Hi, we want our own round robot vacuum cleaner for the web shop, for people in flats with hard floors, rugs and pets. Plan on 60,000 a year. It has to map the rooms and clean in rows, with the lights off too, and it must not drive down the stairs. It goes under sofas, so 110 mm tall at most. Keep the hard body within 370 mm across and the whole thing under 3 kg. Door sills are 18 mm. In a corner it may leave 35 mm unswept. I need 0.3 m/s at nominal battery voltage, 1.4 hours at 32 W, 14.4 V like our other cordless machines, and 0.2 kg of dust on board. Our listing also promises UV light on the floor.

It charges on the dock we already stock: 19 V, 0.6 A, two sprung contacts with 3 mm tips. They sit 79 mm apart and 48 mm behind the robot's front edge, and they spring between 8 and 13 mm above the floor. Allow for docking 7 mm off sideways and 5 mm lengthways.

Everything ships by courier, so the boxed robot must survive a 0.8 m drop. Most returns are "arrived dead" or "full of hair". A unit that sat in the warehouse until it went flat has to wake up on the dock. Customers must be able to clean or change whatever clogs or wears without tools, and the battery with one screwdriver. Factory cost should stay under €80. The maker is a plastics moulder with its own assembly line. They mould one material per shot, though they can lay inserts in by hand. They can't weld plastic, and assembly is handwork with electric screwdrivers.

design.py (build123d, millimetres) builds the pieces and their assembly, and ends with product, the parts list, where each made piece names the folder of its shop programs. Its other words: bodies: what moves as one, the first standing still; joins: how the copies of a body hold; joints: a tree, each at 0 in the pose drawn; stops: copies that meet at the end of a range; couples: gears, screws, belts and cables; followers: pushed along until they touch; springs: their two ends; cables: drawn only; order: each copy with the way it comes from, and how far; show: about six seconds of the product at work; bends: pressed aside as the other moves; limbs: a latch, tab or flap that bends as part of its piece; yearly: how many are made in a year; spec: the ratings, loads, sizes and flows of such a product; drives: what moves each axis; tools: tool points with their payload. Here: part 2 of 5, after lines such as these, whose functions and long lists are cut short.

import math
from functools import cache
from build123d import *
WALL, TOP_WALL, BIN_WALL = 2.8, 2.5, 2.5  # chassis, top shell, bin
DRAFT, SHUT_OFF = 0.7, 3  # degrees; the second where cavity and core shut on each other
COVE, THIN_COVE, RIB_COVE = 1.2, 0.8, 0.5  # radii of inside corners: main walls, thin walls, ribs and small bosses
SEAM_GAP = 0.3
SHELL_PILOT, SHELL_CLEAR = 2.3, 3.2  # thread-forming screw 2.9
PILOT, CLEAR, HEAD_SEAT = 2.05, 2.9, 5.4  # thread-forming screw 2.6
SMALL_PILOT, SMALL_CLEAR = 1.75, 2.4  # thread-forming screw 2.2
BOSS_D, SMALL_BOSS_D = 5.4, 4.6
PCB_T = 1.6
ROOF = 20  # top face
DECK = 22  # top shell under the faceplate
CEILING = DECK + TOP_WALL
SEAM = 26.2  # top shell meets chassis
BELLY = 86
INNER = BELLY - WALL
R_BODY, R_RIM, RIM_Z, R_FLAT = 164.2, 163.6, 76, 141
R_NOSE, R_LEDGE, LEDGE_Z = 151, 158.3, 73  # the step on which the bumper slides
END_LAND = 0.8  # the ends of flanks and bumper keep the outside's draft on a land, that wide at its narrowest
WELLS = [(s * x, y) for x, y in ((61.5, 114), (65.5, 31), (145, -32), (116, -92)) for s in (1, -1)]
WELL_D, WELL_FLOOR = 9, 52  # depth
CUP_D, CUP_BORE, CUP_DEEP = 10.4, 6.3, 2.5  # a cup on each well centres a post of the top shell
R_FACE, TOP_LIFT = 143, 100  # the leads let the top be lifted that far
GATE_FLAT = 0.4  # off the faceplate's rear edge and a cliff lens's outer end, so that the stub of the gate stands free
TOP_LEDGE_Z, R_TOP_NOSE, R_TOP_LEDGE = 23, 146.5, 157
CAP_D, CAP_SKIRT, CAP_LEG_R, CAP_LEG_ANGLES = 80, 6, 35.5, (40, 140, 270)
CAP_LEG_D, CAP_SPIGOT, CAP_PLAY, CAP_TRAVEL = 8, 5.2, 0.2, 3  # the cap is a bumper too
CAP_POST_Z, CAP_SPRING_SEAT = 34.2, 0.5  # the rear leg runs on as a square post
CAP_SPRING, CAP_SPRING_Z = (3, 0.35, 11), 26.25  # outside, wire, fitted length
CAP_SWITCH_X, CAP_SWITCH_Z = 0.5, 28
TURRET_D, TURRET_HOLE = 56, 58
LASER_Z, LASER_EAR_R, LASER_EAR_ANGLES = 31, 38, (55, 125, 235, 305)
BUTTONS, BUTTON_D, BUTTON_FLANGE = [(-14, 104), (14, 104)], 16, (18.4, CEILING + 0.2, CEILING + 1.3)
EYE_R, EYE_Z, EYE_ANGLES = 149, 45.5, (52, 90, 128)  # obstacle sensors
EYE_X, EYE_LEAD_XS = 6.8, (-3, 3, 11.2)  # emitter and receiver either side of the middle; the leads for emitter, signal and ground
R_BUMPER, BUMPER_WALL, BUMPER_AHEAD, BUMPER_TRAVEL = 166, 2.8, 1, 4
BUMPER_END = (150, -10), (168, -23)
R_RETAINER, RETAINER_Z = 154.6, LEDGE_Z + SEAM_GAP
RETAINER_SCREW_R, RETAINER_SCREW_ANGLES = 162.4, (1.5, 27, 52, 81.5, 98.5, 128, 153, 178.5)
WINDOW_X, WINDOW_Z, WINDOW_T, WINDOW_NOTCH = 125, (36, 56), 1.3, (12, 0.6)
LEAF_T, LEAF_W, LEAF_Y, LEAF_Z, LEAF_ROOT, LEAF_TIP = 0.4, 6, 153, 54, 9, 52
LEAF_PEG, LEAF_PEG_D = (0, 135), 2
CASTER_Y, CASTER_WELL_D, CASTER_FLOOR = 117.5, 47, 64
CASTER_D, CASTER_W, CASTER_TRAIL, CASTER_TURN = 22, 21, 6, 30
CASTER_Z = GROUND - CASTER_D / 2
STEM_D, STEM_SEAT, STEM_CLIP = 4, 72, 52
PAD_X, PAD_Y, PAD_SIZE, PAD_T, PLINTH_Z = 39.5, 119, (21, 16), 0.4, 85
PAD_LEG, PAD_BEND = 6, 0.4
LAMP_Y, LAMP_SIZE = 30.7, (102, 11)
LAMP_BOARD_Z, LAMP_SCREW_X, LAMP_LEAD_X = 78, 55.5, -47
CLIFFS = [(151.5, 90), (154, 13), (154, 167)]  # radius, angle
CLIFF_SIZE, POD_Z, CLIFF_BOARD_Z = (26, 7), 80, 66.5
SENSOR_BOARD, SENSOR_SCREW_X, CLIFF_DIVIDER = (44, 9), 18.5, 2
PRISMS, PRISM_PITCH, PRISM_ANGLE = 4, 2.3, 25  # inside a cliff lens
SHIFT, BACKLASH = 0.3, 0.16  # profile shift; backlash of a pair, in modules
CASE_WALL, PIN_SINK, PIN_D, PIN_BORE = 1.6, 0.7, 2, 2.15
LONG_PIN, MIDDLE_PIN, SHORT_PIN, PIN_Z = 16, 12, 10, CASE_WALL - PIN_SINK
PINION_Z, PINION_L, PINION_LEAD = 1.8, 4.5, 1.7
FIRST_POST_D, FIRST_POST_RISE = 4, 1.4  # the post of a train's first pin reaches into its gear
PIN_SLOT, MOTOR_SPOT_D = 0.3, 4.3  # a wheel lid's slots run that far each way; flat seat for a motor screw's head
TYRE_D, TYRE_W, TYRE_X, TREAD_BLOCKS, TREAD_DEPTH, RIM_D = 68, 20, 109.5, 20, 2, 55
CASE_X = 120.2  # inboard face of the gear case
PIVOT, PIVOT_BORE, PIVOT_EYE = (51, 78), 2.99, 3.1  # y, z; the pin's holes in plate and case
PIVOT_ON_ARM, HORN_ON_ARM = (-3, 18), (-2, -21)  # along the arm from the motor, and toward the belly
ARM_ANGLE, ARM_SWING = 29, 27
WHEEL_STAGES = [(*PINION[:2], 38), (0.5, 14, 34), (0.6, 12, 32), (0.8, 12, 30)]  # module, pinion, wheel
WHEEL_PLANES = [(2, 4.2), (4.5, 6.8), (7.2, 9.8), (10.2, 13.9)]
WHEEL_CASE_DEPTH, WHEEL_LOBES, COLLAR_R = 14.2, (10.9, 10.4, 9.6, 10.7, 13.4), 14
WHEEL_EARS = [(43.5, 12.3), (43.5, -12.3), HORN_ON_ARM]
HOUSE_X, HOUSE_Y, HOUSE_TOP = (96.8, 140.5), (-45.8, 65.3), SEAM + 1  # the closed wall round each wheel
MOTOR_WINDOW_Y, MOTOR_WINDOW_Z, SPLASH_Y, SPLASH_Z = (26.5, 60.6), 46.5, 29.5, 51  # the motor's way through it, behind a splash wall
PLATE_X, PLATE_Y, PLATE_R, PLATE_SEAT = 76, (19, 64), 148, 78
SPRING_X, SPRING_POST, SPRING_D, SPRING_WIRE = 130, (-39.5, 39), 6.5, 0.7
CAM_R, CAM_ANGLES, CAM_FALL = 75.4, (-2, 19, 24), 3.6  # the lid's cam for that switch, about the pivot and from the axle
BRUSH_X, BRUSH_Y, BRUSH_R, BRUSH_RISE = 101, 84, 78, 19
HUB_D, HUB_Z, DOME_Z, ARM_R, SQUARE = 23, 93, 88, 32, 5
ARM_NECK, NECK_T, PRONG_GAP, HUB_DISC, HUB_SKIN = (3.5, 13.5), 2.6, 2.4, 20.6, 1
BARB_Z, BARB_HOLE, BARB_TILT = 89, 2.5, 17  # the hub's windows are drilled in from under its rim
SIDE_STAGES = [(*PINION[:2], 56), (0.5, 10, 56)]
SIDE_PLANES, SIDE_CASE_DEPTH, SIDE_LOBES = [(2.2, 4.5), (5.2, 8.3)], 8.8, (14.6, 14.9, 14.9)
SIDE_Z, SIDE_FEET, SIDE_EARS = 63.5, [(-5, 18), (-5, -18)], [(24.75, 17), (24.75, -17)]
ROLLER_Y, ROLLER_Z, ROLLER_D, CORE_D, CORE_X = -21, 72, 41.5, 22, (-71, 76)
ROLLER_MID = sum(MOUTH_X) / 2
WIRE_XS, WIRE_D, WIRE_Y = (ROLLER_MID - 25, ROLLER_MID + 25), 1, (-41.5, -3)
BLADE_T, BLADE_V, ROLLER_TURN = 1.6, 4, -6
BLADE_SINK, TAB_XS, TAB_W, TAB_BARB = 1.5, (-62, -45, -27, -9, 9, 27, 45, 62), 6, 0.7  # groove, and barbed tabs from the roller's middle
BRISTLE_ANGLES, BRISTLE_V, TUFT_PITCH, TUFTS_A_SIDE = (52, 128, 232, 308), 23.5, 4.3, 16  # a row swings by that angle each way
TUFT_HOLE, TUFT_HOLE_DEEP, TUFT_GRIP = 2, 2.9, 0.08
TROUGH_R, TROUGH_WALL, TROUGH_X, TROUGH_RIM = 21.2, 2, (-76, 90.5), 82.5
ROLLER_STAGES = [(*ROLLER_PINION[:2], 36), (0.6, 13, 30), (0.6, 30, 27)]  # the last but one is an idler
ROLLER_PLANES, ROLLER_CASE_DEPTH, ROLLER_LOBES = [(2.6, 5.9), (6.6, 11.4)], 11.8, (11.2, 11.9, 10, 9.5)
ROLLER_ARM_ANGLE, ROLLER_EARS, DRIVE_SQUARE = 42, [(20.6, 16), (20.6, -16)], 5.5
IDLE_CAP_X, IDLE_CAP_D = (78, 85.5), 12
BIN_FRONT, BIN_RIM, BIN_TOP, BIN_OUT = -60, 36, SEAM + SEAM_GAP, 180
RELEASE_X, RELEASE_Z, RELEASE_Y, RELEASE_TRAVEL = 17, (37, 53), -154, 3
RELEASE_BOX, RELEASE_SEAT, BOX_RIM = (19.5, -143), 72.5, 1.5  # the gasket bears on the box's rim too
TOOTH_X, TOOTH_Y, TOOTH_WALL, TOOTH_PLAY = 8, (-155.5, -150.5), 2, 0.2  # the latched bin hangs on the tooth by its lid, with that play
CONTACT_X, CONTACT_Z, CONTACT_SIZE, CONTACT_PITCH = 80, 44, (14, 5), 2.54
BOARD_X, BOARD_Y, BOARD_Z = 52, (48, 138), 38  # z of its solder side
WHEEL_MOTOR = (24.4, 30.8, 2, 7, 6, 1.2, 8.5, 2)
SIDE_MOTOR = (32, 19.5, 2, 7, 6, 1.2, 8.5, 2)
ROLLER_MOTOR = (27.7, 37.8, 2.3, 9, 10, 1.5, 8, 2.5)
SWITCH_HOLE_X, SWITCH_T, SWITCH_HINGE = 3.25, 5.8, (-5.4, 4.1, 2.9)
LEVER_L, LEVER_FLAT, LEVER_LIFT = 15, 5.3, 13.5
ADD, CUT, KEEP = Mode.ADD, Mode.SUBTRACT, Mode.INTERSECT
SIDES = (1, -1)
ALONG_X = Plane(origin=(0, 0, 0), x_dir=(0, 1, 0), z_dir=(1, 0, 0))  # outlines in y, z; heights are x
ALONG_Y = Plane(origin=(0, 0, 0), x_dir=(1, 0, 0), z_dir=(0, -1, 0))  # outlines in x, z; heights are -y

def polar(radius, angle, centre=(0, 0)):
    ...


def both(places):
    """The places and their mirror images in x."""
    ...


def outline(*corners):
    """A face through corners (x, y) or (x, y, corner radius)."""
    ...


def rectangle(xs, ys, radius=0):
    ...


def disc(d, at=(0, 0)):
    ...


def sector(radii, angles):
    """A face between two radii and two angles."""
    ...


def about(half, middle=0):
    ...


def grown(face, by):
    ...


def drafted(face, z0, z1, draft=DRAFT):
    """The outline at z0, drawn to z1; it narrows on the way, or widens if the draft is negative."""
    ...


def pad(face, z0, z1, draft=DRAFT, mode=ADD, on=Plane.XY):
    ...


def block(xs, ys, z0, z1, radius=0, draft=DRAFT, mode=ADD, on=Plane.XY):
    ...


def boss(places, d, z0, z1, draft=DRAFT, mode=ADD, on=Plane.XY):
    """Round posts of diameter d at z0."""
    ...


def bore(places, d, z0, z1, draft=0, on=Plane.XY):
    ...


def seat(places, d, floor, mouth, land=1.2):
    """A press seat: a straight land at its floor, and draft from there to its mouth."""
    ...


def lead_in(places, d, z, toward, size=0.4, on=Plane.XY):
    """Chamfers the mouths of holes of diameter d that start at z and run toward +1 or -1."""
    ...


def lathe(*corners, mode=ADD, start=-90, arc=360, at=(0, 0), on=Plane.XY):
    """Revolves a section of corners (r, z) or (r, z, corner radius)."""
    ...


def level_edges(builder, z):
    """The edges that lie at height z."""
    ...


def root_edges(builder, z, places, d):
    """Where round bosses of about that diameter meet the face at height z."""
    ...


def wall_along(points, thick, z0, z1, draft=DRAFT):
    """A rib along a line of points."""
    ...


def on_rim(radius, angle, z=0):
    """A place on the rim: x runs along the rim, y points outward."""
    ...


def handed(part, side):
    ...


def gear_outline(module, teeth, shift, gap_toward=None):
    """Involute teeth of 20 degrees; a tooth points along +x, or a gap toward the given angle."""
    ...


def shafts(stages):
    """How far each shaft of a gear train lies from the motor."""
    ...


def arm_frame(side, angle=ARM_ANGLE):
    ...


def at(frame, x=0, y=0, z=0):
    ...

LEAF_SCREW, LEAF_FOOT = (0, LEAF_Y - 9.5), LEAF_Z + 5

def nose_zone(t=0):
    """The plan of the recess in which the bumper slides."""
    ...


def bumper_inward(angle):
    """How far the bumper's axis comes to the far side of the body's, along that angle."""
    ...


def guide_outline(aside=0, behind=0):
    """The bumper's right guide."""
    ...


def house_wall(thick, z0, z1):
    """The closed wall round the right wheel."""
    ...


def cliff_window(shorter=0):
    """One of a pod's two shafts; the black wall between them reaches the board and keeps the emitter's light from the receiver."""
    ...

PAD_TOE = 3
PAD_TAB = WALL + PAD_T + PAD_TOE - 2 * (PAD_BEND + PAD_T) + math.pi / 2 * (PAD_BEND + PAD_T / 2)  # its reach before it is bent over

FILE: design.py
def make_charging_pad(tabs_bent=True):
    """Its two tabs pass through the plinth and are bent over behind it."""
    x, t, r = PAD_SIZE[0] / 2, PAD_T, PAD_BEND
    deep, toe = WALL + t, PAD_TOE
    with BuildPart() as contact:
        block(about(x - r - t), about(PAD_SIZE[1] / 2), 0, t, 1, 0)
        if tabs_bent:
            tab = outline((x - 2, t), (x, t, r + t), (x, -deep, r + t), (x - toe, -deep), (x - toe, t - deep), (x - t, t - deep, r), (x - t, 0, r), (x - 2, 0))
        else:
            tab = outline((x - 2, t), (x, t, r + t), (x, -PAD_TAB), (x - t, -PAD_TAB), (x - t, 0, r), (x - 2, 0))
        with PolarLocations(0, 2):
            pad(tab, -PAD_LEG / 2, PAD_LEG / 2, 0, on=ALONG_Y)
    return contact.part


def make_lamp_window():
    """A diamond pattern spreads the light."""
    x, y = LAMP_SIZE[0] / 2 - 0.15, LAMP_SIZE[1] / 2 - 0.15
    with BuildPart() as window:
        block(about(x), about(y), INNER, BELLY, 0.8, 0)
        for turn in (45, -45):
            with Locations(*[Pos(4 * k, 0) * Rot(0, 0, turn) for k in range(-13, 14)]):
                pad(outline((-0.5, BELLY + 0.1), (0, BELLY - 0.3), (0.5, BELLY + 0.1)), -9, 9, 0, CUT, ALONG_X)
        block(about(x + 2), about(y + 1.6), INNER, INNER - 1.4, 1.5, 0)  # flange
        block(about(x - 1), about(y - 0.6), INNER - 1.4, INNER, 0.8, 0, CUT)
        for s in SIDES:
            block((s * (x - 0.4), s * (x + 1.4)), about(4), INNER - 1, LAMP_BOARD_Z)  # the board presses on these
    return window.part


def make_cliff_lens():
    """Its prisms bend the beam by 15 degrees toward the pod's middle, so that emitter and receiver meet on the floor."""
    face, rise = POD_Z - 0.2, PRISM_PITCH * math.tan(math.radians(PRISM_ANGLE))
    start, half, floor = CLIFF_DIVIDER / 2 + 1.1, CLIFF_SIZE[1] / 2 - 1.2, face - 1.2
    teeth = [corner for k in range(PRISMS) for corner in ((start + k * PRISM_PITCH, floor - rise), (start + (k + 1) * PRISM_PITCH, floor))]
    with BuildPart() as lens:
        pad(grown(cliff_window(GATE_FLAT), 0.16), face, POD_Z - 4)  # glue fills the gap at its gate
        pad(outline((start, POD_Z - 4), *teeth, (teeth[-1][0], POD_Z - 4)), -half, half, 0, CUT, ALONG_Y)
    return lens.part


# ======== Top
CAP_LEGS = [polar(CAP_LEG_R, a) for a in CAP_LEG_ANGLES]
CAP_POST_BACK = CAP_LEGS[2][1] - CAP_SPIGOT / 2 - CAP_SPRING_SEAT
CAP_SWITCH = Pos(CAP_SWITCH_X, CAP_POST_BACK - CAP_TRAVEL - LEVER_FLAT, CAP_SWITCH_Z)
CAP_SPRING_YS = CAP_POST_BACK + CAP_SPRING_SEAT, CAP_POST_BACK + CAP_SPRING_SEAT - CAP_SPRING[2]
LASER_EARS = [polar(LASER_EAR_R, a) for a in LASER_EAR_ANGLES]
CONTACT_SCREWS = [(CONTACT_X + s * 10.5, BIN_FRONT + 9) for s in SIDES]
CONTACT_SEAT = CONTACT_Z - CONTACT_SIZE[1] / 2
FACE_PEGS = [(90, -40), (-90, -40)]
ARM_STOP = (CASE_X + 3, at(arm_frame(1, ARM_ANGLE - ARM_SWING), shafts(WHEEL_STAGES)[-1])[1])
ARM_STOP_Z = at(arm_frame(1, ARM_ANGLE - ARM_SWING), shafts(WHEEL_STAGES)[-1])[2] - WHEEL_LOBES[-1] - CASE_WALL


def top_recess():
    """The room of the bumper's lip."""
    with BuildPart() as recess:
        pad(nose_zone() - disc(2 * R_TOP_NOSE), SEAM, ROOF - 1, -SHUT_OFF)
        boss([(0, 0)], 2 * R_TOP_LEDGE, SEAM, TOP_LEDGE_Z, SHUT_OFF, CUT)
    return recess.part


def cap_guide(root):
    """Rails for the washer on the cap's post, and a channel for the cap's spring; the switch lies over it as its roof."""
    y, end, channel = CAP_LEGS[2][1], CAP_SPRING_YS[1], CAP_SPRING[0] / 2 + 0.2
    for s in SIDES:
        block((s * (CAP_SPIGOT / 2 + 0.15), s * (CAP_SPIGOT / 2 + 1.8)), (CAP_POST_BACK - 0.3, y + 3.5), root, CAP_POST_Z - CAP_PLAY, draft=0.5)
        block((s * channel, s * 6.2), (end - 0.2, CAP_POST_BACK - CAP_TRAVEL - 0.4), root, CAP_SWITCH_Z, draft=0.5)
    block(about(channel + 1), (end - 1.6, end), root, CAP_SWITCH_Z, draft=0.5)
    boss([at(CAP_SWITCH, -SWITCH_HOLE_X)[:2]], 1.95, CAP_SWITCH_Z, CAP_SWITCH_Z + 3, 0)


def house_tongue(root):
    """Reaches into the gap of the right wheel's house, and closes it as far as the motor's swing."""
    (y0, y1), z = MOTOR_WINDOW_Y, MOTOR_WINDOW_Z
    swing = ALONG_X * drafted(outline((y0, PLATE_SEAT), (y0 + 0.4, z, 19), (y1 - 0.4, z, 12), (y1, PLATE_SEAT)), *about(1.5, HOUSE_X[0]), 0)
    return drafted(rectangle(about(0.8, HOUSE_X[0]), (y0 - 0.1, y1 + 0.1)), root, SPLASH_Z, 0.5) - swing


def make_top_shell():
    t, root, tip = TOP_WALL, DECK + 0.3, WELL_FLOOR - WALL
    with BuildPart() as shell:
        lathe((0, DECK), (R_FACE + SEAM_GAP, DECK), (R_FACE + SEAM_GAP, ROOF), (R_BODY - 0.1, ROOF, 5.5), (R_BODY, SEAM), (R_BODY - t, SEAM),
              (R_BODY - t - 0.1, ROOF + t, 3), (R_FACE + 3, ROOF + t), (R_FACE + 2.5, CEILING), (0, CEILING))
        pad((nose_zone(t) & disc(2 * R_TOP_LEDGE)) - disc(2 * R_FACE + 4), ROOF + 1, TOP_LEDGE_Z + t, 0)  # ledge under the bumper's lip
        with BuildPart():
            # posts, tied by ribs
            boss(WELLS, 6.6, root, tip - 0.4)
            boss(WELLS, CUP_BORE - 0.36, tip - 0.4, tip, 45)
            for x, y in WELLS:
                wall_along([(x, y + s * 2) for s in (1, 4)], 1.3, root, CEILING + 4.5)
                wall_along([(x, y - s * 2) for s in (1, 4)], 1.3, root, CEILING + 4.5)
            boss(LASER_EARS, BOSS_D, root, LASER_Z)
            boss(CONTACT_SCREWS, SMALL_BOSS_D, root, CONTACT_SEAT)
            # stops of the wheel arms and of the roller housing
            for x, y, z in ((*ARM_STOP, ARM_STOP_Z), (-ARM_STOP[0], ARM_STOP[1], ARM_STOP_Z), (50, ROLLER_Y, ROLLER_Z - TROUGH_R - TROUGH_WALL)):
                block(about(1.1, x), about(6, y), root, z, draft=0.6)
                block(about(2.6, x), about(1, y), root, z - 1, draft=0.6)
            # a rib shuts each wheel's house, and a splash wall stands between tyre and motor
            for s in SIDES:
                add([handed(wall, s) for wall in (house_wall(1.6, root, HOUSE_TOP - 0.2), house_tongue(root))])
                block((s * HOUSE_X[0], s * (CASE_X - 0.7)), about(0.8, SPLASH_Y), root, SPLASH_Z, draft=0.5)
            cap_guide(root)
            # runners and catch for the bin
            for x in (-90, -45, 45, 90):
                block(about(0.7, x), (-130, BIN_FRONT + 8), root, SEAM)
            block(about(TOOTH_X + 4), (TOOTH_Y[0] - 2.2, TOOTH_Y[0] - 0.2), ROOF + 1, SEAM, draft=0)
            # ribs that stiffen the roof
            for xs in ((-HOUSE_X[0], -6), (6, 60)):
                wall_along([(x, HOUSE_Y[0]) for x in xs], 1.4, root, CEILING + 2.5)
            for r, angles in ((134, (-20, 200)), (78, (-30, 45)), (78, (135, 216))):
                pad(sector(about(0.7, r), angles), root, CEILING + 2.5)
            for a in (-10, 15, 40, 140, 165, 190):
                wall_along([polar(78, a), polar(134, a)], 1.4, root, CEILING + 2.5)
            # slotted posts for the obstacle sensors
            with Locations(*[on_rim(EYE_R, a) for a in EYE_ANGLES]):
                for s in SIDES:
                    x = SENSOR_BOARD[0] / 2
                    block((s * (x - 2), s * (x + 2)), about(2.4), TOP_LEDGE_Z + 1, EYE_Z + SENSOR_BOARD[1] / 2, draft=0.5)
                    block((s * (x - 3), s * x), about(PCB_T / 2 - 0.03), EYE_Z - SENSOR_BOARD[1] / 2, EYE_Z + 6, draft=-0.5, mode=CUT)
        add(top_recess(), mode=CUT)
        with BuildPart(mode=CUT):
            boss(WELLS, SHELL_PILOT + 0.05, tip, CEILING, 0.5)
            boss(WELLS, SHELL_PILOT + 0.8, tip, tip - 0.5, 45)
            boss(LASER_EARS, PILOT, LASER_Z, CEILING - 0.7, 0)
            boss(CONTACT_SCREWS, SMALL_PILOT, CONTACT_SEAT, CONTACT_SEAT - 7, 0)
            boss([(0, 0)], TURRET_HOLE, DECK, CEILING, 0)
            half = CAP_SPIGOT / 2  # slots of the laser cap, 58 apart fore and aft
            for x, y in CAP_LEGS[:2]:
                block(about(half + 0.15, x), (y - half - CAP_TRAVEL, y + half), DECK, CEILING, half, 0)
            block(about(half + 0.15), (CAP_POST_BACK - CAP_TRAVEL, CAP_LEGS[2][1] + half), DECK, CEILING, 0.5, 0)
            boss([at(CAP_SWITCH, SWITCH_HOLE_X)[:2]], 1.6, CAP_SWITCH_Z, CEILING - 0.9, 0)
            boss(BUTTONS, BUTTON_D + 0.6, DECK, CEILING, 0)
            boss(FACE_PEGS, 3.1, DECK, CEILING, 0)
    return shell.part


def make_faceplate():
    r = CAP_LEG_R + CAP_LEG_D / 2 + CAP_TRAVEL + SEAM_GAP
    with BuildPart() as plate:
        lathe((r, DECK), (r + 0.1, ROOF - 5), (r + 1.8, ROOF - 5), (r + 3, ROOF, 2), (R_FACE, ROOF, 0.6), (R_FACE, DECK))
        block(about(20), (-R_FACE - 1, GATE_FLAT - R_FACE), ROOF, DECK, draft=0, mode=CUT)
        bore(BUTTONS, BUTTON_D + 0.6, ROOF, DECK)
        boss(FACE_PEGS, 2.9, DECK, CEILING, 0)
    return plate.part


def make_laser_cap():
    """A rail that the bumper passes under pushes it back in its slots, and its rear post presses a switch."""
    r, foot, (x, y) = CAP_D / 2, CEILING + CAP_PLAY, CAP_LEGS[2]
    with BuildPart() as cap:
        lathe((0, 0), (r - 0.1, 0, 3), (r, CAP_SKIRT), (r - 2, CAP_SKIRT), (r - 2.1, 2, 1), (0, 2))
        boss(CAP_LEGS, CAP_LEG_D, 1.5, DECK)
        for leg_x, leg_y in CAP_LEGS:  # flutes leave each leg an H, stiff fore and aft
            for s in SIDES:
                block((leg_x + s * (CAP_SPIGOT / 2 + 0.2), leg_x + s * (CAP_LEG_D / 2 + 0.2)), about(1.4, leg_y), 2, DECK, draft=-0.5, mode=CUT)
        boss(CAP_LEGS[:2], CAP_SPIGOT, DECK, foot, 0)
        block(about(CAP_SPIGOT / 2, x), (CAP_POST_BACK, y + CAP_SPIGOT / 2), DECK, CAP_POST_Z, 1, 0.5)
        block(about(CAP_SPRING[0] / 2 + 0.1), (CAP_POST_BACK - 1, CAP_SPRING_YS[0]), foot, CAP_POST_Z, draft=-0.5, mode=CUT)  # seat of the spring
        bore(CAP_LEGS[:2], PILOT + 0.05, foot, foot - 20, 0.5)
        bore([(x, y)], PILOT + 0.05, CAP_POST_Z, CAP_POST_Z - 20, 0.5)
    return cap.part


def make_button():
    """Pushed on the stem of its switch; its flange keeps it under the top shell."""
    tip, r, (d, z0, z1) = BOARD_Z - PCB_T - 13, BUTTON_D / 2, BUTTON_FLANGE
    with BuildPart() as button:
        lathe((0, ROOF), (r - 0.1, ROOF, 0.6), (r, z0), (d / 2, z0), (d / 2, z1), (r - 1.2, z1), (r - 1.3, ROOF + 1.6), (0, ROOF + 1.6))
        boss([(0, 0)], 6, ROOF + 1, tip + 3)
        bore([(0, 0)], 3.45, tip + 3, tip)
        lead_in([(0, 0)], 3.45, tip + 3, -1, 0.3)
    return button.part


# ======== Bumper; its axis lies a little ahead of the body's
RETAINER_SCREWS = [polar(RETAINER_SCREW_R, a) for a in RETAINER_SCREW_ANGLES]
R_BUMPER_TOP = R_BUMPER - 0.6


def bumper_zone():
    (x0, y0), (x1, y1) = BUMPER_END
    return outline((x0, y0), (x1, y1), (x1, x1), (-x1, x1), (-x1, y1), (-x0, y0))


def bumper_wall(t=0, deep=BUMPER_WALL):
    """The layer of the bumper's wall from t to deep under its face."""
    return Solid.revolve(Plane.XZ * outline((R_BUMPER_TOP - deep, ROOF), (R_BUMPER_TOP - t, ROOF), (R_BUMPER - t, RETAINER_Z), (R_BUMPER - deep, RETAINER_Z)), 180, Axis.Z)


def window_prism(t=0):
    """The window's recess, with a notch in which the stub of its gate stands free; t inside it, the window."""
    plan, (wide, deep) = rectangle(about(WINDOW_X - t), (WINDOW_Z[0] + t, WINDOW_Z[1] - t), 5 - t), WINDOW_NOTCH
    return ALONG_Y * drafted(plan if t else plan + rectangle(about(wide / 2), about(deep, WINDOW_Z[1])), -95, -R_BUMPER - 20, -0.5)


def eye_prisms():
    """An opening for each obstacle sensor's emitter and receiver; at the outer two sensors the screw boss between them keeps the light apart."""
    xs = [polar(RETAINER_SCREW_R, a)[0] + s * EYE_X for a in EYE_ANGLES for s in SIDES]
    return [ALONG_Y * drafted(rectangle(about(3.4, x), about(4.5, EYE_Z), 1.5), -110, -R_BUMPER - 20, -0.5) for x in xs]


def bumper_cone():
    """From the open edge to the lip."""
    return drafted(disc(2 * (R_BUMPER - END_LAND)), RETAINER_Z, TOP_LEDGE_Z - SEAM_GAP, SHUT_OFF)


def make_bumper():
    inner = R_BUMPER - BUMPER_WALL
    with BuildPart() as bumper:
        lathe((R_TOP_NOSE + 3.5, ROOF), (R_BUMPER_TOP, ROOF, 5.5), (R_BUMPER, RETAINER_Z), (inner, RETAINER_Z),
              (R_BUMPER_TOP - BUMPER_WALL, TOP_LEDGE_Z - SEAM_GAP, 3), (R_TOP_NOSE + 3.5, TOP_LEDGE_Z - SEAM_GAP))
        pad(bumper_zone(), RETAINER_Z, ROOF - 1, 0.5, KEEP)
        add(bumper_cone() - drafted(grown(bumper_zone(), -0.6), ROOF, RETAINER_Z, 0.5), mode=CUT)  # inside the land the ends take the inside's draft
        with BuildPart():
            boss(RETAINER_SCREWS, 4.9, ROOF + 1, RETAINER_Z, 0.5)
            lathe((0, ROOF + 1), (R_BUMPER_TOP - 5, ROOF + 1), (R_BUMPER_TOP - 1.5, ROOF + 5), (R_BUMPER - 1.5, RETAINER_Z), (0, RETAINER_Z), mode=KEEP)
        bore(RETAINER_SCREWS, SMALL_PILOT, RETAINER_Z, RETAINER_Z - 7)
        add([bumper_wall(-1, WINDOW_T) & window_prism(), *eye_prisms()], mode=CUT)  # recess for the window
    return bumper.part


def make_bumper_window():
    """Dark to the eye and clear to infrared."""
    with BuildPart() as window:
        add(bumper_wall(0, WINDOW_T))
        add(window_prism(0.2), mode=KEEP)
    return window.part


def make_retainer():
    """Screwed to the bumper, it laps the chassis ledge."""
    with BuildPart() as retainer:
        lathe((R_RETAINER, RETAINER_Z), (R_BUMPER, RETAINER_Z), (R_BUMPER - 0.05, RIM_Z + 0.3, 1.6), (R_RETAINER + 0.05, RIM_Z + 1.5, 0.6))
        pad(bumper_zone(), RETAINER_Z, POD_Z, 0.5, KEEP)
        for radius, angle in CLIFFS:  # notches round the pods
            reach = radius + 5.7 + bumper_inward(angle)
            with Locations(Pos(0, (BUMPER_TRAVEL / 2 - BUMPER_AHEAD) * abs(math.cos(math.radians(angle)))) * on_rim(0, angle)):
                pad(outline((-22, 148), (-18, reach, 2), (18, reach, 2), (22, 148)), RETAINER_Z, POD_Z, -DRAFT, CUT)
        bore(both([(BRUSH_X, BRUSH_Y)]), 53, RETAINER_Z, POD_Z, -DRAFT)
        for s in SIDES:
            pad(Pos(0, -BUMPER_AHEAD) * handed(guide_outline(), s), RETAINER_Z, LEDGE_Z - WALL + SEAM_GAP, 0)
        bore(RETAINER_SCREWS, 4.5, RETAINER_Z + 1.5, POD_Z)
        bore(RETAINER_SCREWS, SMALL_CLEAR, RETAINER_Z, POD_Z)
    return retainer.part


LEAF_BEND_R, LEAF_ZS, LEAF_FOOT_W, LEAF_TOE = 4 * LEAF_T, (LEAF_Z - LEAF_W + 1.5, LEAF_Z + 1.5), 10, LEAF_PEG[1] - 3
LEAF_ANGLE = math.degrees(math.atan2(math.sqrt((R_BUMPER - BUMPER_WALL - 0.25) ** 2 - LEAF_TIP ** 2) + BUMPER_AHEAD - LEAF_Y - LEAF_T, LEAF_TIP - LEAF_ROOT))


def make_bumper_leaf():
    """Two arms that press the bumper forward, on a foot that is pegged and screwed to the chassis."""
    t, r, foot = LEAF_T, LEAF_BEND_R, LEAF_FOOT
    x, y = LEAF_TIP, LEAF_Y + (LEAF_TIP - LEAF_ROOT) * math.tan(math.radians(LEAF_ANGLE))
    dx, dy = polar(t, 90 + LEAF_ANGLE)
    knee = LEAF_ROOT - t * math.tan(math.radians(LEAF_ANGLE / 2))
    with BuildPart() as leaf:
        pad(outline((-x, y), (-LEAF_ROOT, LEAF_Y, r + t), (LEAF_ROOT, LEAF_Y, r + t), (x, y), (x + dx, y + dy), (knee, LEAF_Y + t, r), (-knee, LEAF_Y + t, r),
                    (-x - dx, y + dy)), *LEAF_ZS, 0)
        pad(outline((LEAF_Y, LEAF_Z), (LEAF_Y + t, LEAF_Z), (LEAF_Y + t, foot, r + t), (LEAF_TOE, foot), (LEAF_TOE, foot - t), (LEAF_Y, foot - t, r)),
            *about(LEAF_FOOT_W / 2), 0, on=ALONG_X)
        bore([LEAF_SCREW], CLEAR, foot - t, foot)
        bore([LEAF_PEG], LEAF_PEG_D + 0.1, foot - t, foot)
    return leaf.part


# ======== Caster
def make_caster_fork():
    top, x = CASTER_Z + 2.2, CASTER_W / 2 + 0.5
    pocket = rectangle(about(x), about(CASTER_D / 2 + 0.8, CASTER_TRAIL), 6.5)
    cup = lambda t: ((0, CASTER_FLOOR + 1 - t), (21.6 - t, CASTER_FLOOR + 1 - t), (20.6 - t, top - t, 7 - t), (0, top - t))
    with BuildPart() as fork:
        lathe(*cup(0))
        lathe(*cup(1.6), mode=CUT)
        with BuildPart():
            pad(grown(pocket, 1.5), top, STEM_SEAT - 1.6)
            block(about(22), about(2.1, CASTER_TRAIL), top, CASTER_Z - 3.4)
            block(about(7), (CASTER_TRAIL + CASTER_D / 2, 22), top, STEM_SEAT - 1.6)
            lathe(*cup(0.4), mode=KEEP)
        pad(pocket, top, STEM_SEAT, mode=CUT)
        boss([(0, 0)], 8.4, STEM_SEAT - 1, CASTER_FLOOR + 0.1)
        fillet(level_edges(fork, STEM_SEAT) + root_edges(fork, STEM_SEAT - 1.6, [(0, 0)], 8.4), THIN_COVE)
        bore([(0, 0)], STEM_D - 0.06, STEM_SEAT, CASTER_FLOOR)
        lead_in([(0, 0)], STEM_D - 0.06, STEM_SEAT, -1)
        block(about(0.99, CASTER_TRAIL), (CASTER_Z - 0.99, top + 2), -14.2, 14.2, 0.98, 0, CUT, ALONG_X)  # the axle's knurl is pressed into these slots
    return fork.part


def make_caster_roller():
    r, x = CASTER_D / 2, CASTER_W / 2
    with BuildPart() as roller:
        with BuildSketch(Plane.XZ):
            with BuildLine():
                ThreePointArc((r - 3.6, -x), (r, 0), (r - 3.6, x))
                Polyline((r - 3.6, x), (PIN_BORE / 2 + 0.07, x), (PIN_BORE / 2 - 0.03, 0), (PIN_BORE / 2 + 0.07, -x), (r - 3.6, -x))
            make_face()
        revolve(axis=Axis.Z)
        for s in SIDES:  # cored from both ends
            lathe((2.6, s * x), (r - 4.4 - 0.6, s * x), (r - 4.4 - 0.7, s * 1), (2.7, s * 1), mode=CUT)
    return roller.part


STEM_GROOVE = (3.2, STEM_CLIP - 0.65, STEM_CLIP)  # for an E-clip DIN 6799
STEM_SECTION = [(0, STEM_CLIP - 2.6), (STEM_D / 2 - 0.4, STEM_CLIP - 2.6), (STEM_D / 2, STEM_CLIP - 2.2), (STEM_D / 2, STEM_SEAT), (3.4, STEM_SEAT),
                (3.4, STEM_SEAT + 1), (3.1, STEM_SEAT + 1.3), (0, STEM_SEAT + 1.3)]


def make_caster_stem():
    """Knurled where the fork sits."""
    d, z0, z1 = STEM_GROOVE
    with BuildPart() as stem:
        lathe(*STEM_SECTION)
        lathe((d / 2, z0), (STEM_D, z0), (STEM_D, z1), (d / 2, z1), mode=CUT)
    return stem.part


# ======== Gear cases and gears, each in the frame of its drive
# Teeth, pins and journals run in a PAO grease with PTFE, NLGI 2, which doesn't attack ABS: 0.5 g in each case before its lid goes on.
def lobes(stages, radii, extra, z0, z1, draft):
    """A round lobe about each shaft."""
    for x, r in zip(shafts(stages), radii):
        boss([(x, 0)], 2 * (r + extra), z0, z1, draft)


def gear_room(stages, radii, deep, draft):
    """Hollows a case: a round room about each shaft, coved at its floor."""
    for x, r in zip(shafts(stages), radii):
        lathe((0, deep), (r, deep), (r - (deep - CASE_WALL) * math.tan(math.radians(draft)), CASE_WALL, THIN_COVE), (0, CASE_WALL), mode=CUT, start=0, at=(x, 0))


def motor_seat(motor):
    """Pilot and screw holes for a can motor."""
    boss_d, _, screw_at, thread = motor[4:]
    bore([(0, 0)], boss_d + 0.1, 0, CASE_WALL)
    bore([(0, s * screw_at) for s in SIDES], thread + 0.3, 0, CASE_WALL)

def pin_posts(xs, ds, tops):
    """Posts on a case's floor that carry the gear pins and keep each gear in its plane."""
    for x, d, top in zip(xs, ds, tops):
        boss([(x, 0)], d, top, CASE_WALL - 0.5, -0.5)
        if top - PIN_Z > 3:
            seat([(x, 0)], PIN_D - 0.035, PIN_Z, top)
        else:
            bore([(x, 0)], PIN_D - 0.025, top, PIN_Z)
        lead_in([(x, 0)], PIN_D - 0.025, top, -1, 0.15)


def first_post(stages, planes):
    pin_posts(shafts(stages)[1:2], [FIRST_POST_D], [planes[0][0] + FIRST_POST_RISE - 0.15])


def pin_caps(xs, mouths, face, end, d=PIN_D + 0.04):
    """Blind bosses on a lid: each takes the far end of a pin, which is then shut in both ways."""
    boss([(x, 0) for x in xs], 4.6, face, end + 1.1, 2)
    for x, mouth in zip(xs, mouths):
        if end - mouth > 2.9:
            seat([(x, 0)], d, end + 0.1, mouth, 2)
        else:
            bore([(x, 0)], d, mouth, end + 0.1)
        lead_in([(x, 0)], d, mouth, 1, 0.25)


def slotted_cap(x, mouth, face, end, d=PIN_D + 0.04):
    """Takes the far end of a pin in a slot along the line of the shafts: it bears the tooth force, and leaves the spacing of the pins to the case."""
    def slot(wide):
        with BuildSketch(mode=Mode.PRIVATE) as plan, Locations((x, 0)):
            SlotCenterToCenter(2 * PIN_SLOT, wide)
        return plan.sketch

    land = end - 1.9
    pad(slot(4.2), mouth, face - 1, -0.5)
    boss([(x, 0)], 4.6, face, end + 1.1, 2)
    pad(slot(d), end + 0.1, land, 0, CUT)
    pad(slot(d), land, mouth, -DRAFT, CUT)
    pad(slot(d + 0.5), mouth, mouth + 0.35, 45, CUT)


def make_pinion(module, teeth, hole):
    with BuildPart() as pinion:
        pad(gear_outline(module, teeth, SHIFT), 0, PINION_L, 0)
        bore([(0, 0)], hole, 0, PINION_L)
        bore([(0, 0)], round(hole + 0.1, 1), 0, PINION_LEAD)  # leads the shaft in
    return pinion.part


def make_cluster_gear(stages, planes, k):
    """The wheel of stage k with the pinion of the next."""
    (z0, z1), top = planes[k], planes[k + 1][1] + 0.1
    with BuildPart() as gear:
        pad(gear_outline(stages[k][0], stages[k][2], -SHIFT, 180), z0, z1, 0)
        pad(gear_outline(stages[k + 1][0], stages[k + 1][1], SHIFT), z1, top, 0)
        bore([(0, 0)], PIN_BORE, z0, top)
        if k == 0:
            bore([(0, 0)], FIRST_POST_D + 1, z0, z0 + FIRST_POST_RISE)
    return gear.part


# ---- Drive wheel; the left case is drawn, the right one is its mirror image
WHEEL_SHAFTS = shafts(WHEEL_STAGES)
WHEEL_NEAR, WHEEL_FAR = TYRE_X - CASE_X + TYRE_W / 2, TYRE_X - CASE_X - TYRE_W / 2
BUSH = (4, 8, 8)
AXLE_SEAT_D, JOURNAL_D, AXLE_COLLAR_D, AXLE_TIP_D = 3.6, 3.96, 5, 3
BUSH_SEAT_D, HUB_BORE, HUB_MOUTH, AXLE_FOOT = BUSH[1] - 0.06, AXLE_SEAT_D - 0.04, -BUSH[2] - 0.3, WHEEL_FAR + 2.4  # both seats are reamed


def horn_web():
    x, y = HORN_ON_ARM
    return outline((x - 5, y + 12), (x + 5, y + 12), (x + 2.2, y), (x - 2.2, y))


def drop_cam():
    """Holds the wheel-drop switch pressed until the last 5 mm of the wheel's drop."""
    axle = WHEEL_SHAFTS[-1]
    toward = math.degrees(math.atan2(-PIVOT_ON_ARM[1], axle - PIVOT_ON_ARM[0]))
    start, crest, end = (toward - a for a in CAM_ANGLES)
    edge = lambda angle, fall=0: polar(CAM_R - fall, angle, PIVOT_ON_ARM)
    return Face(Wire([Edge.make_three_point_arc(edge(start), edge((start + crest) / 2), edge(crest)),
                      *Wire.make_polygon([edge(crest), edge(end, CAM_FALL), edge(end, 3 * CAM_FALL), (axle - 5, -5), edge(start)], close=False).edges()]))


def make_wheel_case(side, drilled=True):
    deep, axle = WHEEL_CASE_DEPTH, [(WHEEL_SHAFTS[-1], 0)]
    with BuildPart() as case:
        lobes(WHEEL_STAGES, WHEEL_LOBES, CASE_WALL, 0, deep, 0.9)
        boss(WHEEL_EARS, SMALL_BOSS_D + 0.2, 0, deep, 0.6)
        pad(horn_web(), 0, 2.8, 0)
        gear_room(WHEEL_STAGES, [r + 0.26 for r in WHEEL_LOBES], deep, 0.9)
        bore([(0, s * WHEEL_MOTOR[6]) for s in SIDES], MOTOR_SPOT_D, CASE_WALL, CASE_WALL + 2 * THIN_COVE, -DRAFT)
        first_post(WHEEL_STAGES, WHEEL_PLANES)
        pin_posts(WHEEL_SHAFTS[2:4], (3.85, 4.8), [z0 - 0.15 for z0, _ in WHEEL_PLANES[1:3]])
        boss(axle, 7.6, 1, WHEEL_PLANES[3][0] - 0.15)
        boss(axle, 11.6, 0, -BUSH[2], 1.2)
        fillet(root_edges(case, CASE_WALL, axle, 7.6) + root_edges(case, 0, axle, 11.6), THIN_COVE)
        bore(axle, *((BUSH_SEAT_D, -BUSH[2], 0) if drilled else (BUSH_SEAT_D - 0.3, -BUSH[2], 0, 1.2)))
        bore(axle, BUSH_SEAT_D - 0.45, 0, 1.2, 59)  # the drill's cone
        lead_in(axle, BUSH[1], -BUSH[2], 1)
        bore(axle, BUSH[0] + 0.4, 0, deep, -0.6)
        boss([(0, 0)], 2 * COLLAR_R, 0, WHEEL_FAR, 0.6)  # collar round the motor, with the pivot on it
        boss([PIVOT_ON_ARM], 6.6, 0, WHEEL_FAR, 0.5)
        wall_along([(PIVOT_ON_ARM[0], COLLAR_R - 1.5), PIVOT_ON_ARM], 4, 0, WHEEL_FAR, 0.5)
        bore([(0, 0)], WHEEL_MOTOR[0] + 1, WHEEL_FAR, 0, 0.9)
        fillet(root_edges(case, 0, [(0, 0)], WHEEL_MOTOR[0] + 0.4).sort_by(SortBy.LENGTH)[-1], THIN_COVE)
        bore([PIVOT_ON_ARM], *((PIVOT_EYE, 0, WHEEL_FAR) if drilled else (PIVOT_EYE - 0.3, 0, WHEEL_FAR, 0.6)))
        motor_seat(WHEEL_MOTOR)
        bore(WHEEL_EARS, SMALL_PILOT + 0.05, deep, 1.2, 0.6)
    return case.part if side < 0 else case.part.mirror(Plane.XZ)


def make_wheel_lid(side):
    deep = WHEEL_CASE_DEPTH
    with BuildPart() as lid:
        lobes(WHEEL_STAGES, WHEEL_LOBES, CASE_WALL - 0.4, deep, deep + CASE_WALL, 0)
        boss(WHEEL_EARS, 5.4, deep, deep + CASE_WALL, 0)
        pad(horn_web(), deep, deep + CASE_WALL, 0)
        pad(drop_cam(), deep, deep + CASE_WALL, 0)
        mouths = [z1 + 0.25 for _, z1 in WHEEL_PLANES[1:3]]
        pin_caps(WHEEL_SHAFTS[3:4], [deep], deep + CASE_WALL, PIN_Z + LONG_PIN)  # this pin locates the lid
        for x, z in zip(WHEEL_SHAFTS[1:], mouths):
            slotted_cap(x, z, deep + CASE_WALL, PIN_Z + LONG_PIN)
        bore([(WHEEL_SHAFTS[4], 0)], AXLE_TIP_D + 0.15, deep, deep + CASE_WALL)
        bore(WHEEL_EARS, SMALL_CLEAR, deep, deep + CASE_WALL)
    return lid.part if side < 0 else lid.part.mirror(Plane.XZ)


def make_axle_gear():
    (module, _, teeth), (z0, z1) = WHEEL_STAGES[-1], WHEEL_PLANES[-1]
    with BuildPart() as gear:
        pad(gear_outline(module, teeth, -SHIFT, 180), z0, z1, 0)
        lathe((4.6, z1), (4.7, z1 - 1.7), (8.5, z1 - 1.7), (8.6, z1), mode=CUT)
        bore([(0, 0)], AXLE_COLLAR_D - 0.06, z0, z1)
    return gear.part


def axle_section(journal=JOURNAL_D):
    (z0, z1), foot, top = WHEEL_PLANES[-1], AXLE_FOOT, WHEEL_CASE_DEPTH + CASE_WALL
    seat, r, collar, tip = AXLE_SEAT_D / 2, journal / 2, AXLE_COLLAR_D / 2, AXLE_TIP_D / 2
    return [(0, foot), (seat - 0.3, foot), (seat, foot + 0.3), (seat, -BUSH[2] - 0.3), (r, -BUSH[2]), (r, z0), (collar, z0), (collar, z1), (tip, z1),
            (tip, top - 0.3), (tip - 0.3, top), (0, top)]


def make_wheel_axle():
    """Knurled where the gear and the hub sit."""
    with BuildPart() as axle:
        lathe(*axle_section())
    return axle.part


def make_wheel_hub(drilled=True):
    r, near, far = RIM_D / 2, WHEEL_NEAR, WHEEL_FAR
    with BuildPart() as hub:
        lathe((0, far), (r + 0.8, far, 0.6), (r + 0.8, far + 1.2), (r + 0.1, far + 1.2), (r - 0.1, near), (r - 2, near), (r - 2.2, far + 2.2), (0, far + 2.2))
        boss([(0, 0)], 7.6, far + 1, HUB_MOUTH)
        lathe((6.3, far + 1), (8.2, far + 1), (7.85, near - 2), (6.65, near - 2))  # labyrinth round the bush
        with PolarLocations(0, 6):
            block((7.2, r - 1), about(0.65), far + 1, far + 9)
        fillet(level_edges(hub, far + 2.2), THIN_COVE)
        with PolarLocations(0, 4, 15):  # keys for the tyre
            block((r - 1, r + 0.8), about(1), far + 1, far + 10)
        bore([(0, 0)], *((HUB_BORE, HUB_MOUTH, AXLE_FOOT) if drilled else (HUB_BORE - 0.3, HUB_MOUTH, AXLE_FOOT, 1.2)))
        lead_in([(0, 0)], HUB_BORE, HUB_MOUTH, -1)
    return hub.part


def make_tyre():
    """Two rows of blocks, half a pitch apart."""
    r, near, far, middle = RIM_D / 2, WHEEL_NEAR, WHEEL_FAR + 1.2, (WHEEL_NEAR + WHEEL_FAR + 1.2) / 2
    base = TYRE_D / 2 - TREAD_DEPTH
    with BuildPart() as tyre:
        boss([(0, 0)], 2 * base, far, near, 0)
        for start, z0, z1 in ((0, far, middle + 0.5), (180 / TREAD_BLOCKS, middle - 0.5, near)):
            with PolarLocations(0, TREAD_BLOCKS, start):
                pad(outline((base - 1, -3), (TYRE_D / 2 - 0.1, -2.5), (TYRE_D / 2 - 0.1, 2.5), (base - 1, 3)), z0, z1, 0)
        lathe((0, far), (r - 0.55, far), (r - 0.75, near), (0, near), mode=CUT)  # stretched over the rim
        with PolarLocations(0, 4, 15):
            block((r - 2, r + 0.3), about(1), far - 0.2, far + 9, draft=0, mode=CUT)
    return tyre.part


def spring_ends(side):
    """A wheel spring's hooks, on the horn and on the post."""
    return (side * SPRING_X, *at(arm_frame(-1), *HORN_ON_ARM)[1:]), (side * SPRING_X, *SPRING_POST)


SPRING_HOOKS = (2.4, 3.6)  # from the middle of horn and post to the first coil
WHEEL_SPRING_L = round(math.dist(*spring_ends(1)) - sum(SPRING_HOOKS), 1)
RELEASE_SPRING = (8, 0.6, RELEASE_SEAT - 1.8 - RELEASE_Z[1])  # outside, wire, fitted length


def make_coil_spring(outside, wire, length):
    with BuildPart() as spring:
        boss([(0, 0)], outside, 0, length, 0)
        bore([(0, 0)], outside - 2 * wire, 0, length)
    return spring.part


# ---- Side brush
SIDE_SHAFTS = shafts(SIDE_STAGES)
SPINDLE_D, SPINDLE_TOP, HUB_FOOT = 7.4, HUB_Z - 2.2 - SIDE_Z, 83.4
TUFT_D, TUFT_DEEP, ARM_ROOT = 2.5, 7, (HUB_D / 2 - 2, HUB_Z - 2.6)


def make_side_case():
    deep = SIDE_CASE_DEPTH
    with BuildPart() as case:
        lobes(SIDE_STAGES, SIDE_LOBES, CASE_WALL, 0, deep, 0.6)
        boss(SIDE_FEET, 6.4, 0, deep, 0.6)
        boss(SIDE_EARS, SMALL_BOSS_D + 0.2, 0, deep, 0.6)
        gear_room(SIDE_STAGES, [r + 0.1 for r in SIDE_LOBES], deep, 0.6)
        first_post(SIDE_STAGES, SIDE_PLANES)
        pin_posts(SIDE_SHAFTS[2:], [3.85], [SIDE_PLANES[1][0] - 0.15])
        motor_seat(SIDE_MOTOR)
        bore(SIDE_FEET, CLEAR, 0, deep, -0.6)
        bore(SIDE_EARS, SMALL_PILOT + 0.05, deep, 1, 0.6)
    return case.part


def make_side_lid():
    deep, spindle = SIDE_CASE_DEPTH, [(SIDE_SHAFTS[2], 0)]
    with BuildPart() as lid:
        lobes(SIDE_STAGES, SIDE_LOBES, CASE_WALL - 0.1, deep, deep + CASE_WALL, 0)
        boss(SIDE_FEET + SIDE_EARS, 6.2, deep, deep + CASE_WALL, 0)
        boss(spindle, 11.9, deep + 1, HUB_FOOT - 0.3 - SIDE_Z)
        bore(spindle, SPINDLE_D + 0.2, deep, HUB_FOOT - SIDE_Z, 0.5)
        lead_in(spindle, SPINDLE_D + 0.2, deep, 1)
        pin_caps(SIDE_SHAFTS[1:2], [deep], deep + CASE_WALL, PIN_Z + SHORT_PIN)
        bore(SIDE_FEET, CLEAR, deep, deep + CASE_WALL)
        bore(SIDE_EARS, SMALL_CLEAR, deep, deep + CASE_WALL)
    return lid.part


def make_side_spindle():
    """The last gear with the brush's spindle; its square is slit into two prongs, whose barbs snap into the hub."""
    (module, _, teeth), (z0, z1), foot = SIDE_STAGES[-1], SIDE_PLANES[-1], HUB_FOOT - SIDE_Z
    with BuildPart() as spindle:
        pad(gear_outline(module, teeth, -SHIFT, 180), z0, z1, 0)
        boss([(0, 0)], 10, z1, SIDE_CASE_DEPTH - 0.15, 0)
        boss([(0, 0)], SPINDLE_D, z1, foot, 0.5)
        block(about(SQUARE / 2 - 0.04), about(SQUARE / 2 - 0.04), foot, SPINDLE_TOP, 0.6, 0.5)
        for s in SIDES:
            boss([(0, BARB_Z - SIDE_Z)], BARB_HOLE + 0.2, s * (SQUARE / 2 - 0.2), s * (SQUARE / 2 + 0.4), 55, on=ALONG_X)
        block(about(PRONG_GAP / 2), about(SPINDLE_D), foot - 1.6, SPINDLE_TOP, draft=-DRAFT, mode=CUT)
        bore([(0, 0)], PIN_BORE, z0, PIN_Z + LONG_PIN + 0.3)  # blind, so that the pin stays in its seat
    return spindle.part


def arm_line(turn=0):
    """A brush arm's frame: z runs out along it, from the hub."""
    c, s = polar(1, BRUSH_RISE)
    return Rot(0, 0, turn) * Location(Plane((ARM_ROOT[0], 0, ARM_ROOT[1]), x_dir=(0, 1, 0), z_dir=(c, 0, s)))


ARM_L = (ARM_R - ARM_ROOT[0]) / math.cos(math.radians(BRUSH_RISE))
TUFT_L = (BRUSH_R - ARM_R) / math.cos(math.radians(BRUSH_RISE))
ARM_TURNS = (0, 120, 240)
WINDOW_LINES = [Rot(0, 0, turn) * Pos(SQUARE / 2, 0, BARB_Z) * Rot(0, 90 + BARB_TILT, 0) for turn in range(0, 360, 90)]
WINDOW_SPAN = (3.6, -0.6)


def hub_disc():
    """The notches in its edge key the arms."""
    return drafted(disc(HUB_DISC).cut(*(disc(2.4, polar(HUB_DISC / 2, a)) for a in range(30, 360, 60))), HUB_Z - 2.2, HUB_Z - HUB_SKIN, 0)


def make_brush_hub(drilled=True):
    """The hard core of a side brush."""
    with BuildPart() as hub:
        add(hub_disc())
        boss([(0, 0)], 10, HUB_Z - 2.2, HUB_FOOT)
        block(about(SQUARE / 2), about(SQUARE / 2), HUB_FOOT, HUB_Z - 2.2, 0.6, 0.5, CUT)
        if drilled:
            with Locations(*WINDOW_LINES):  # for the spindle's barbs
                bore([(0, 0)], BARB_HOLE, *WINDOW_SPAN)
    return hub.part


def make_brush_arms():
    """Elastomer of 70 Shore A, moulded over the hub and the roots of the tufts. The floor lays an arm flat with 0.1 N."""
    r, (n0, n1), skin_at = HUB_D / 2, ARM_NECK, 2 - NECK_T
    with BuildPart() as arms:
        lathe((0, HUB_Z), (r - 0.1, HUB_Z, 1.6), (r, DOME_Z + 0.4), (0, DOME_Z + 0.4))
        with Locations(*[arm_line(turn) for turn in ARM_TURNS]):
            pad(outline((-2.9, -2), (2.9, -2), (2.7, 2, 0.8), (-2.7, 2, 0.8)), 0.8, ARM_L, 0)
            pad(outline((skin_at, n0), (skin_at, n1), (-2.2, n1 + 1.6), (-2.2, n0 - 1)), -4, 4, 0, CUT, ALONG_X)
            bore([(0, 0)], TUFT_D, ARM_L, ARM_L - TUFT_DEEP)
        with Locations(Rot(0, 0, 60)):  # thumb lug
            pad(outline((r - 2, -4), (r + 5.5, -1.8, 1.2), (r + 5.5, 1.8, 1.2), (r - 2, 4)), DOME_Z + 0.4, HUB_Z - 1.2)
        bore([(0, 0)], HUB_D - 4, DOME_Z - 1, HUB_Z - 2.2, DRAFT)
        add(hub_disc(), mode=CUT)
    return arms.part


def make_tuft():
    with BuildPart() as tuft:
        boss([(0, 0)], TUFT_D, -TUFT_DEEP, 0.2, 0)
        block(about(2.3), about(1.1), 0.1, 2, 0.9, 0)
        for k in range(-3, 4):
            with Locations(Pos(0.56 * k, 0.4 * (-1) ** k, 1) * Rot(-0.4 * (-1) ** k, 0.62 * k, 0)):
                block(about(0.5), about(0.55), 0, TUFT_L - 1 - 0.5 * (k % 3), 0, 0)
    return tuft.part


# ======== Roller; its pieces lie along x, about its axis
ROLLER_SHAFTS = shafts(ROLLER_STAGES)
ROLLER_BEARING, IDLE_BEARING = (10, 15, 4), (3, 7, 3)
CORE_BORE, PLUG_DEEP, END_FLANGE, SOCKET_HOLE, SOCKET_HUB = 14, 7, 1.5, ROLLER_BEARING[1] + 3.6, 8.4
SOCKET_PIN_Z = PIN_Z + MIDDLE_PIN - SHORT_PIN


def chevron(swing, thick, inset=0):
    """The plan of a strip that runs in a V along the roller."""
    (x0, x1), h = (CORE_X[0] + inset, CORE_X[1] - inset), thick / 2
    return outline((x0, -swing - h), (ROLLER_MID, swing - h), (x1, -swing - h), (x1, -swing + h), (ROLLER_MID, swing + h), (x0, -swing + h))


def core_hollow():
    """Tapered from both ends to a web in the middle."""
    return [ALONG_X * drafted(disc(CORE_BORE), x, ROLLER_MID + s, 0.5) for x, s in zip(CORE_X, (-1, 1))]


def under_groove(play=0):
    """The core under a blade's groove, without the slots for its tabs."""
    with BuildPart() as solid:
        boss([(0, 0)], CORE_D - 2 * BLADE_SINK, *CORE_X, 0, on=ALONG_X)
        for x in TAB_XS:
            block(about(TAB_W / 2 + play, ROLLER_MID + x), about(CORE_D), 0, CORE_D, draft=-DRAFT, mode=CUT)
    return solid.part


# Each tuft by its distance from the roller's middle and its angle; the rows have gaps for the guard's wires
TUFT_XS = [k * TUFT_PITCH for k in range(-TUFTS_A_SIDE, TUFTS_A_SIDE + 1) if all(abs(ROLLER_MID + k * TUFT_PITCH - x) > 3 for x in WIRE_XS)]
TUFTS = [(x, round(row + BRISTLE_V * (4 * abs(x) / (CORE_X[1] - CORE_X[0]) - 1), 1)) for row in BRISTLE_ANGLES for x in TUFT_XS]
TUFT_LINES = [Pos(ROLLER_MID + x, 0) * Rot(angle, 0, 0) * Pos(0, 0, CORE_D / 2) for x, angle in TUFTS]


def make_roller_core(drilled=True):
    """Drilled for its tufts on the machine that staples them in."""
    groove = drafted(chevron(BLADE_V, BLADE_T + 0.04, 1.48), 2, CORE_D / 2 + 1, -0.5) - under_groove(0.05)
    r = TUFT_HOLE / 2
    with BuildPart() as core:
        boss([(0, 0)], CORE_D, *CORE_X, 0, on=ALONG_X)
        add([*core_hollow(), groove, Rot(180, 0, 0) * groove], mode=CUT)
        for x, s in zip(CORE_X, (-1, 1)):  # slot for the end's key
            block(about(1), (-CORE_D, CORE_D), x, x - 3 * s, draft=0, mode=CUT, on=ALONG_X)
        if drilled:
            with Locations(*TUFT_LINES):
                lathe((0, 0.5), (r, 0.5), (r, -TUFT_HOLE_DEEP), (0, -TUFT_HOLE_DEEP - 0.6 * r), mode=CUT)
    return core.part


def make_roller_blade():
    """Its tabs pass through the core's wall, and their barbs catch inside it. Notched where it passes the guard's wires."""
    half, tip = TAB_W / 2, 2.2
    with BuildPart(mode=Mode.PRIVATE) as barbs:
        for x in (ROLLER_MID + x for x in TAB_XS):
            head = half + TAB_BARB
            pad(outline((x - half, tip), (x + half, tip), (x + head, tip + 1.6), (x + head, CORE_BORE), (x - head, CORE_BORE), (x - head, tip + 1.6)), *about(CORE_D), 0, on=ALONG_Y)
        add(Compound(core_hollow()), mode=KEEP)
    with BuildPart() as blade:
        pad(chevron(BLADE_V, BLADE_T, 1.5), tip, ROLLER_D / 2, 0)
        boss([(0, 0)], ROLLER_D - 2, *CORE_X, 0, KEEP, ALONG_X)
        add(under_groove() - barbs.part, mode=CUT)
        for x in WIRE_XS:
            block(about(1.6, x), about(10), 14, ROLLER_D, draft=0, mode=CUT)
    return blade.part


def make_roller_tuft():
    with BuildPart() as tuft:
        boss([(0, 0)], TUFT_HOLE + TUFT_GRIP, 0, -TUFT_HOLE_DEEP, 0)
        boss([(0, 0)], TUFT_HOLE + TUFT_GRIP, 0, (ROLLER_D - CORE_D) / 2 - 0.1, -6)
    return tuft.part


def make_roller_end(driven):
    """Plugs the core; z points out of it. The driven one has the square, the other takes the idle pin."""
    with BuildPart() as end:
        boss([(0, 0)], 25, 0, END_FLANGE, 0)
        boss([(0, 0)], CORE_BORE + 0.05, 0, -PLUG_DEEP, 0.5)
        block(about(0.95), about(CORE_D / 2 - 1.6), 0, -2.9, draft=0)
        lathe((3.4, 0), (3.3, -PLUG_DEEP), (CORE_BORE / 2 - 1.6, -PLUG_DEEP), (CORE_BORE / 2 - 1.7, 0), mode=CUT)
        if driven:
            with Locations(Rot(0, 0, ROLLER_ARM_ANGLE + ROLLER_TURN)):
                block(about(DRIVE_SQUARE / 2), about(DRIVE_SQUARE / 2), END_FLANGE, END_FLANGE + 5.5, 0.6)
            bore([(0, 0)], 3, -PLUG_DEEP, END_FLANGE + 4, DRAFT)
        else:
            boss([(0, 0)], 4.6, END_FLANGE, END_FLANGE + 0.5, 0)
            bore([(0, 0)], IDLE_BEARING[0] - 0.01, END_FLANGE + 0.5, -PLUG_DEEP)
    return end.part


def make_idle_cap():
    """Holds the idle bearing."""
    long = IDLE_CAP_X[1] - IDLE_CAP_X[0]
    with BuildPart() as cap:
        r = IDLE_CAP_D / 2
        pad(outline((-r, -r, r - 0.1), (r, -r, r - 0.1), (r, r, 0.8), (-r, r, 0.8)), long, 0, 0.5)
        bore([(0, 0)], IDLE_BEARING[1] - 0.04, 0, IDLE_BEARING[2])
        bore([(0, 0)], 5.8, 0, long - 1.5)
        lead_in([(0, 0)], IDLE_BEARING[1] - 0.04, 0, 1, 0.3)
    return cap.part


def make_roller_case():
    deep, idler, socket = ROLLER_CASE_DEPTH, ROLLER_SHAFTS[2], [(ROLLER_SHAFTS[-1], 0)]
    with BuildPart() as case:
        lobes(ROLLER_STAGES, ROLLER_LOBES, CASE_WALL, 0, deep, 1)
        boss(ROLLER_EARS, SMALL_BOSS_D + 0.2, 0, deep, 0.6)
        wall_along(ROLLER_EARS, 2, 0, deep, 0.6)
        gear_room(ROLLER_STAGES, [r + 0.18 for r in ROLLER_LOBES], deep, 1)
        first_post(ROLLER_STAGES, ROLLER_PLANES)
        boss([(idler, 0)], 4.6, CASE_WALL - 0.5, ROLLER_PLANES[1][0] - 0.15, 0.5)
        block((idler - 3, idler - 0.3), about(3), ROLLER_PLANES[0][0] - 0.4, deep, draft=-0.5, mode=CUT)  # the post is open toward the first gear, which passes close by its pin
        seat([(idler, 0)], PIN_D - 0.035, PIN_Z, deep)
        boss(socket, ROLLER_BEARING[1] + 3.4, 0, -ROLLER_BEARING[2], 2)
        bore(socket, ROLLER_BEARING[1] - 0.06, 0, -2.4)
        bore(socket, ROLLER_BEARING[1] - 0.06, -2.4, -ROLLER_BEARING[2], -8)  # leads the bearing in
        bore(socket, 13.4, 0, CASE_WALL)
        motor_seat(ROLLER_MOTOR)
        for z in (0, deep):
            bore(ROLLER_EARS, SMALL_PILOT + 0.05, z, deep / 2, 0.6)
    return case.part


def make_roller_lid():
    deep = ROLLER_CASE_DEPTH
    with BuildPart() as lid:
        lobes(ROLLER_STAGES, ROLLER_LOBES, CASE_WALL - 0.55, deep, deep + CASE_WALL, 0)
        boss(ROLLER_EARS, 5.4, deep, deep + CASE_WALL, 0)
        wall_along(ROLLER_EARS, 5, deep, deep + CASE_WALL, 0)
        boss([(ROLLER_SHAFTS[-1], 0)], 4.8, deep, SOCKET_HUB + 0.2, 2)
        pin_caps(ROLLER_SHAFTS[1:3], [deep, deep], deep + CASE_WALL, PIN_Z + MIDDLE_PIN)
        pin_caps(ROLLER_SHAFTS[3:], [SOCKET_HUB + 0.2], deep + CASE_WALL, PIN_Z + MIDDLE_PIN, PIN_D - 0.03)
        bore(ROLLER_EARS, SMALL_CLEAR, deep, deep + CASE_WALL)
    return lid.part


def make_idler_gear():
    (module, _, teeth), (z0, z1) = ROLLER_STAGES[1], ROLLER_PLANES[1]
    with BuildPart() as gear:
        pad(gear_outline(module, teeth, -SHIFT, 180), z0, z1, 0)
        lathe((2.8, z1), (2.9, z0 + 2), (6.1, z0 + 2), (6.2, z1), mode=CUT)
        bore([(0, 0)], PIN_BORE, z0, z1)
    return gear.part


def make_socket_gear():
    """The roller's square goes into its journal."""
    (module, _, teeth), (z0, z1), face = ROLLER_STAGES[-1], ROLLER_PLANES[-1], -ROLLER_BEARING[2]
    with BuildPart() as gear:
        with Locations(Rot(0, 0, 180)):
            pad(gear_outline(module, teeth, SHIFT), z0, z1, 0)
        boss([(0, 0)], 11.4, z0, 0, 0.5)
        boss([(0, 0)], ROLLER_BEARING[0] + 0.03, 0, face, 0)
        lathe((0, z1), (0, SOCKET_HUB), (2.6, SOCKET_HUB), (2.7, 4), (3.95, 4), (4.1, z1), mode=CUT)
        block(about(DRIVE_SQUARE / 2 + 0.15), about(DRIVE_SQUARE / 2 + 0.15), face, 0.2, 0.5, mode=CUT)
        bore([(0, 0)], PIN_BORE, SOCKET_HUB, SOCKET_PIN_Z - 0.3)
    return gear.part
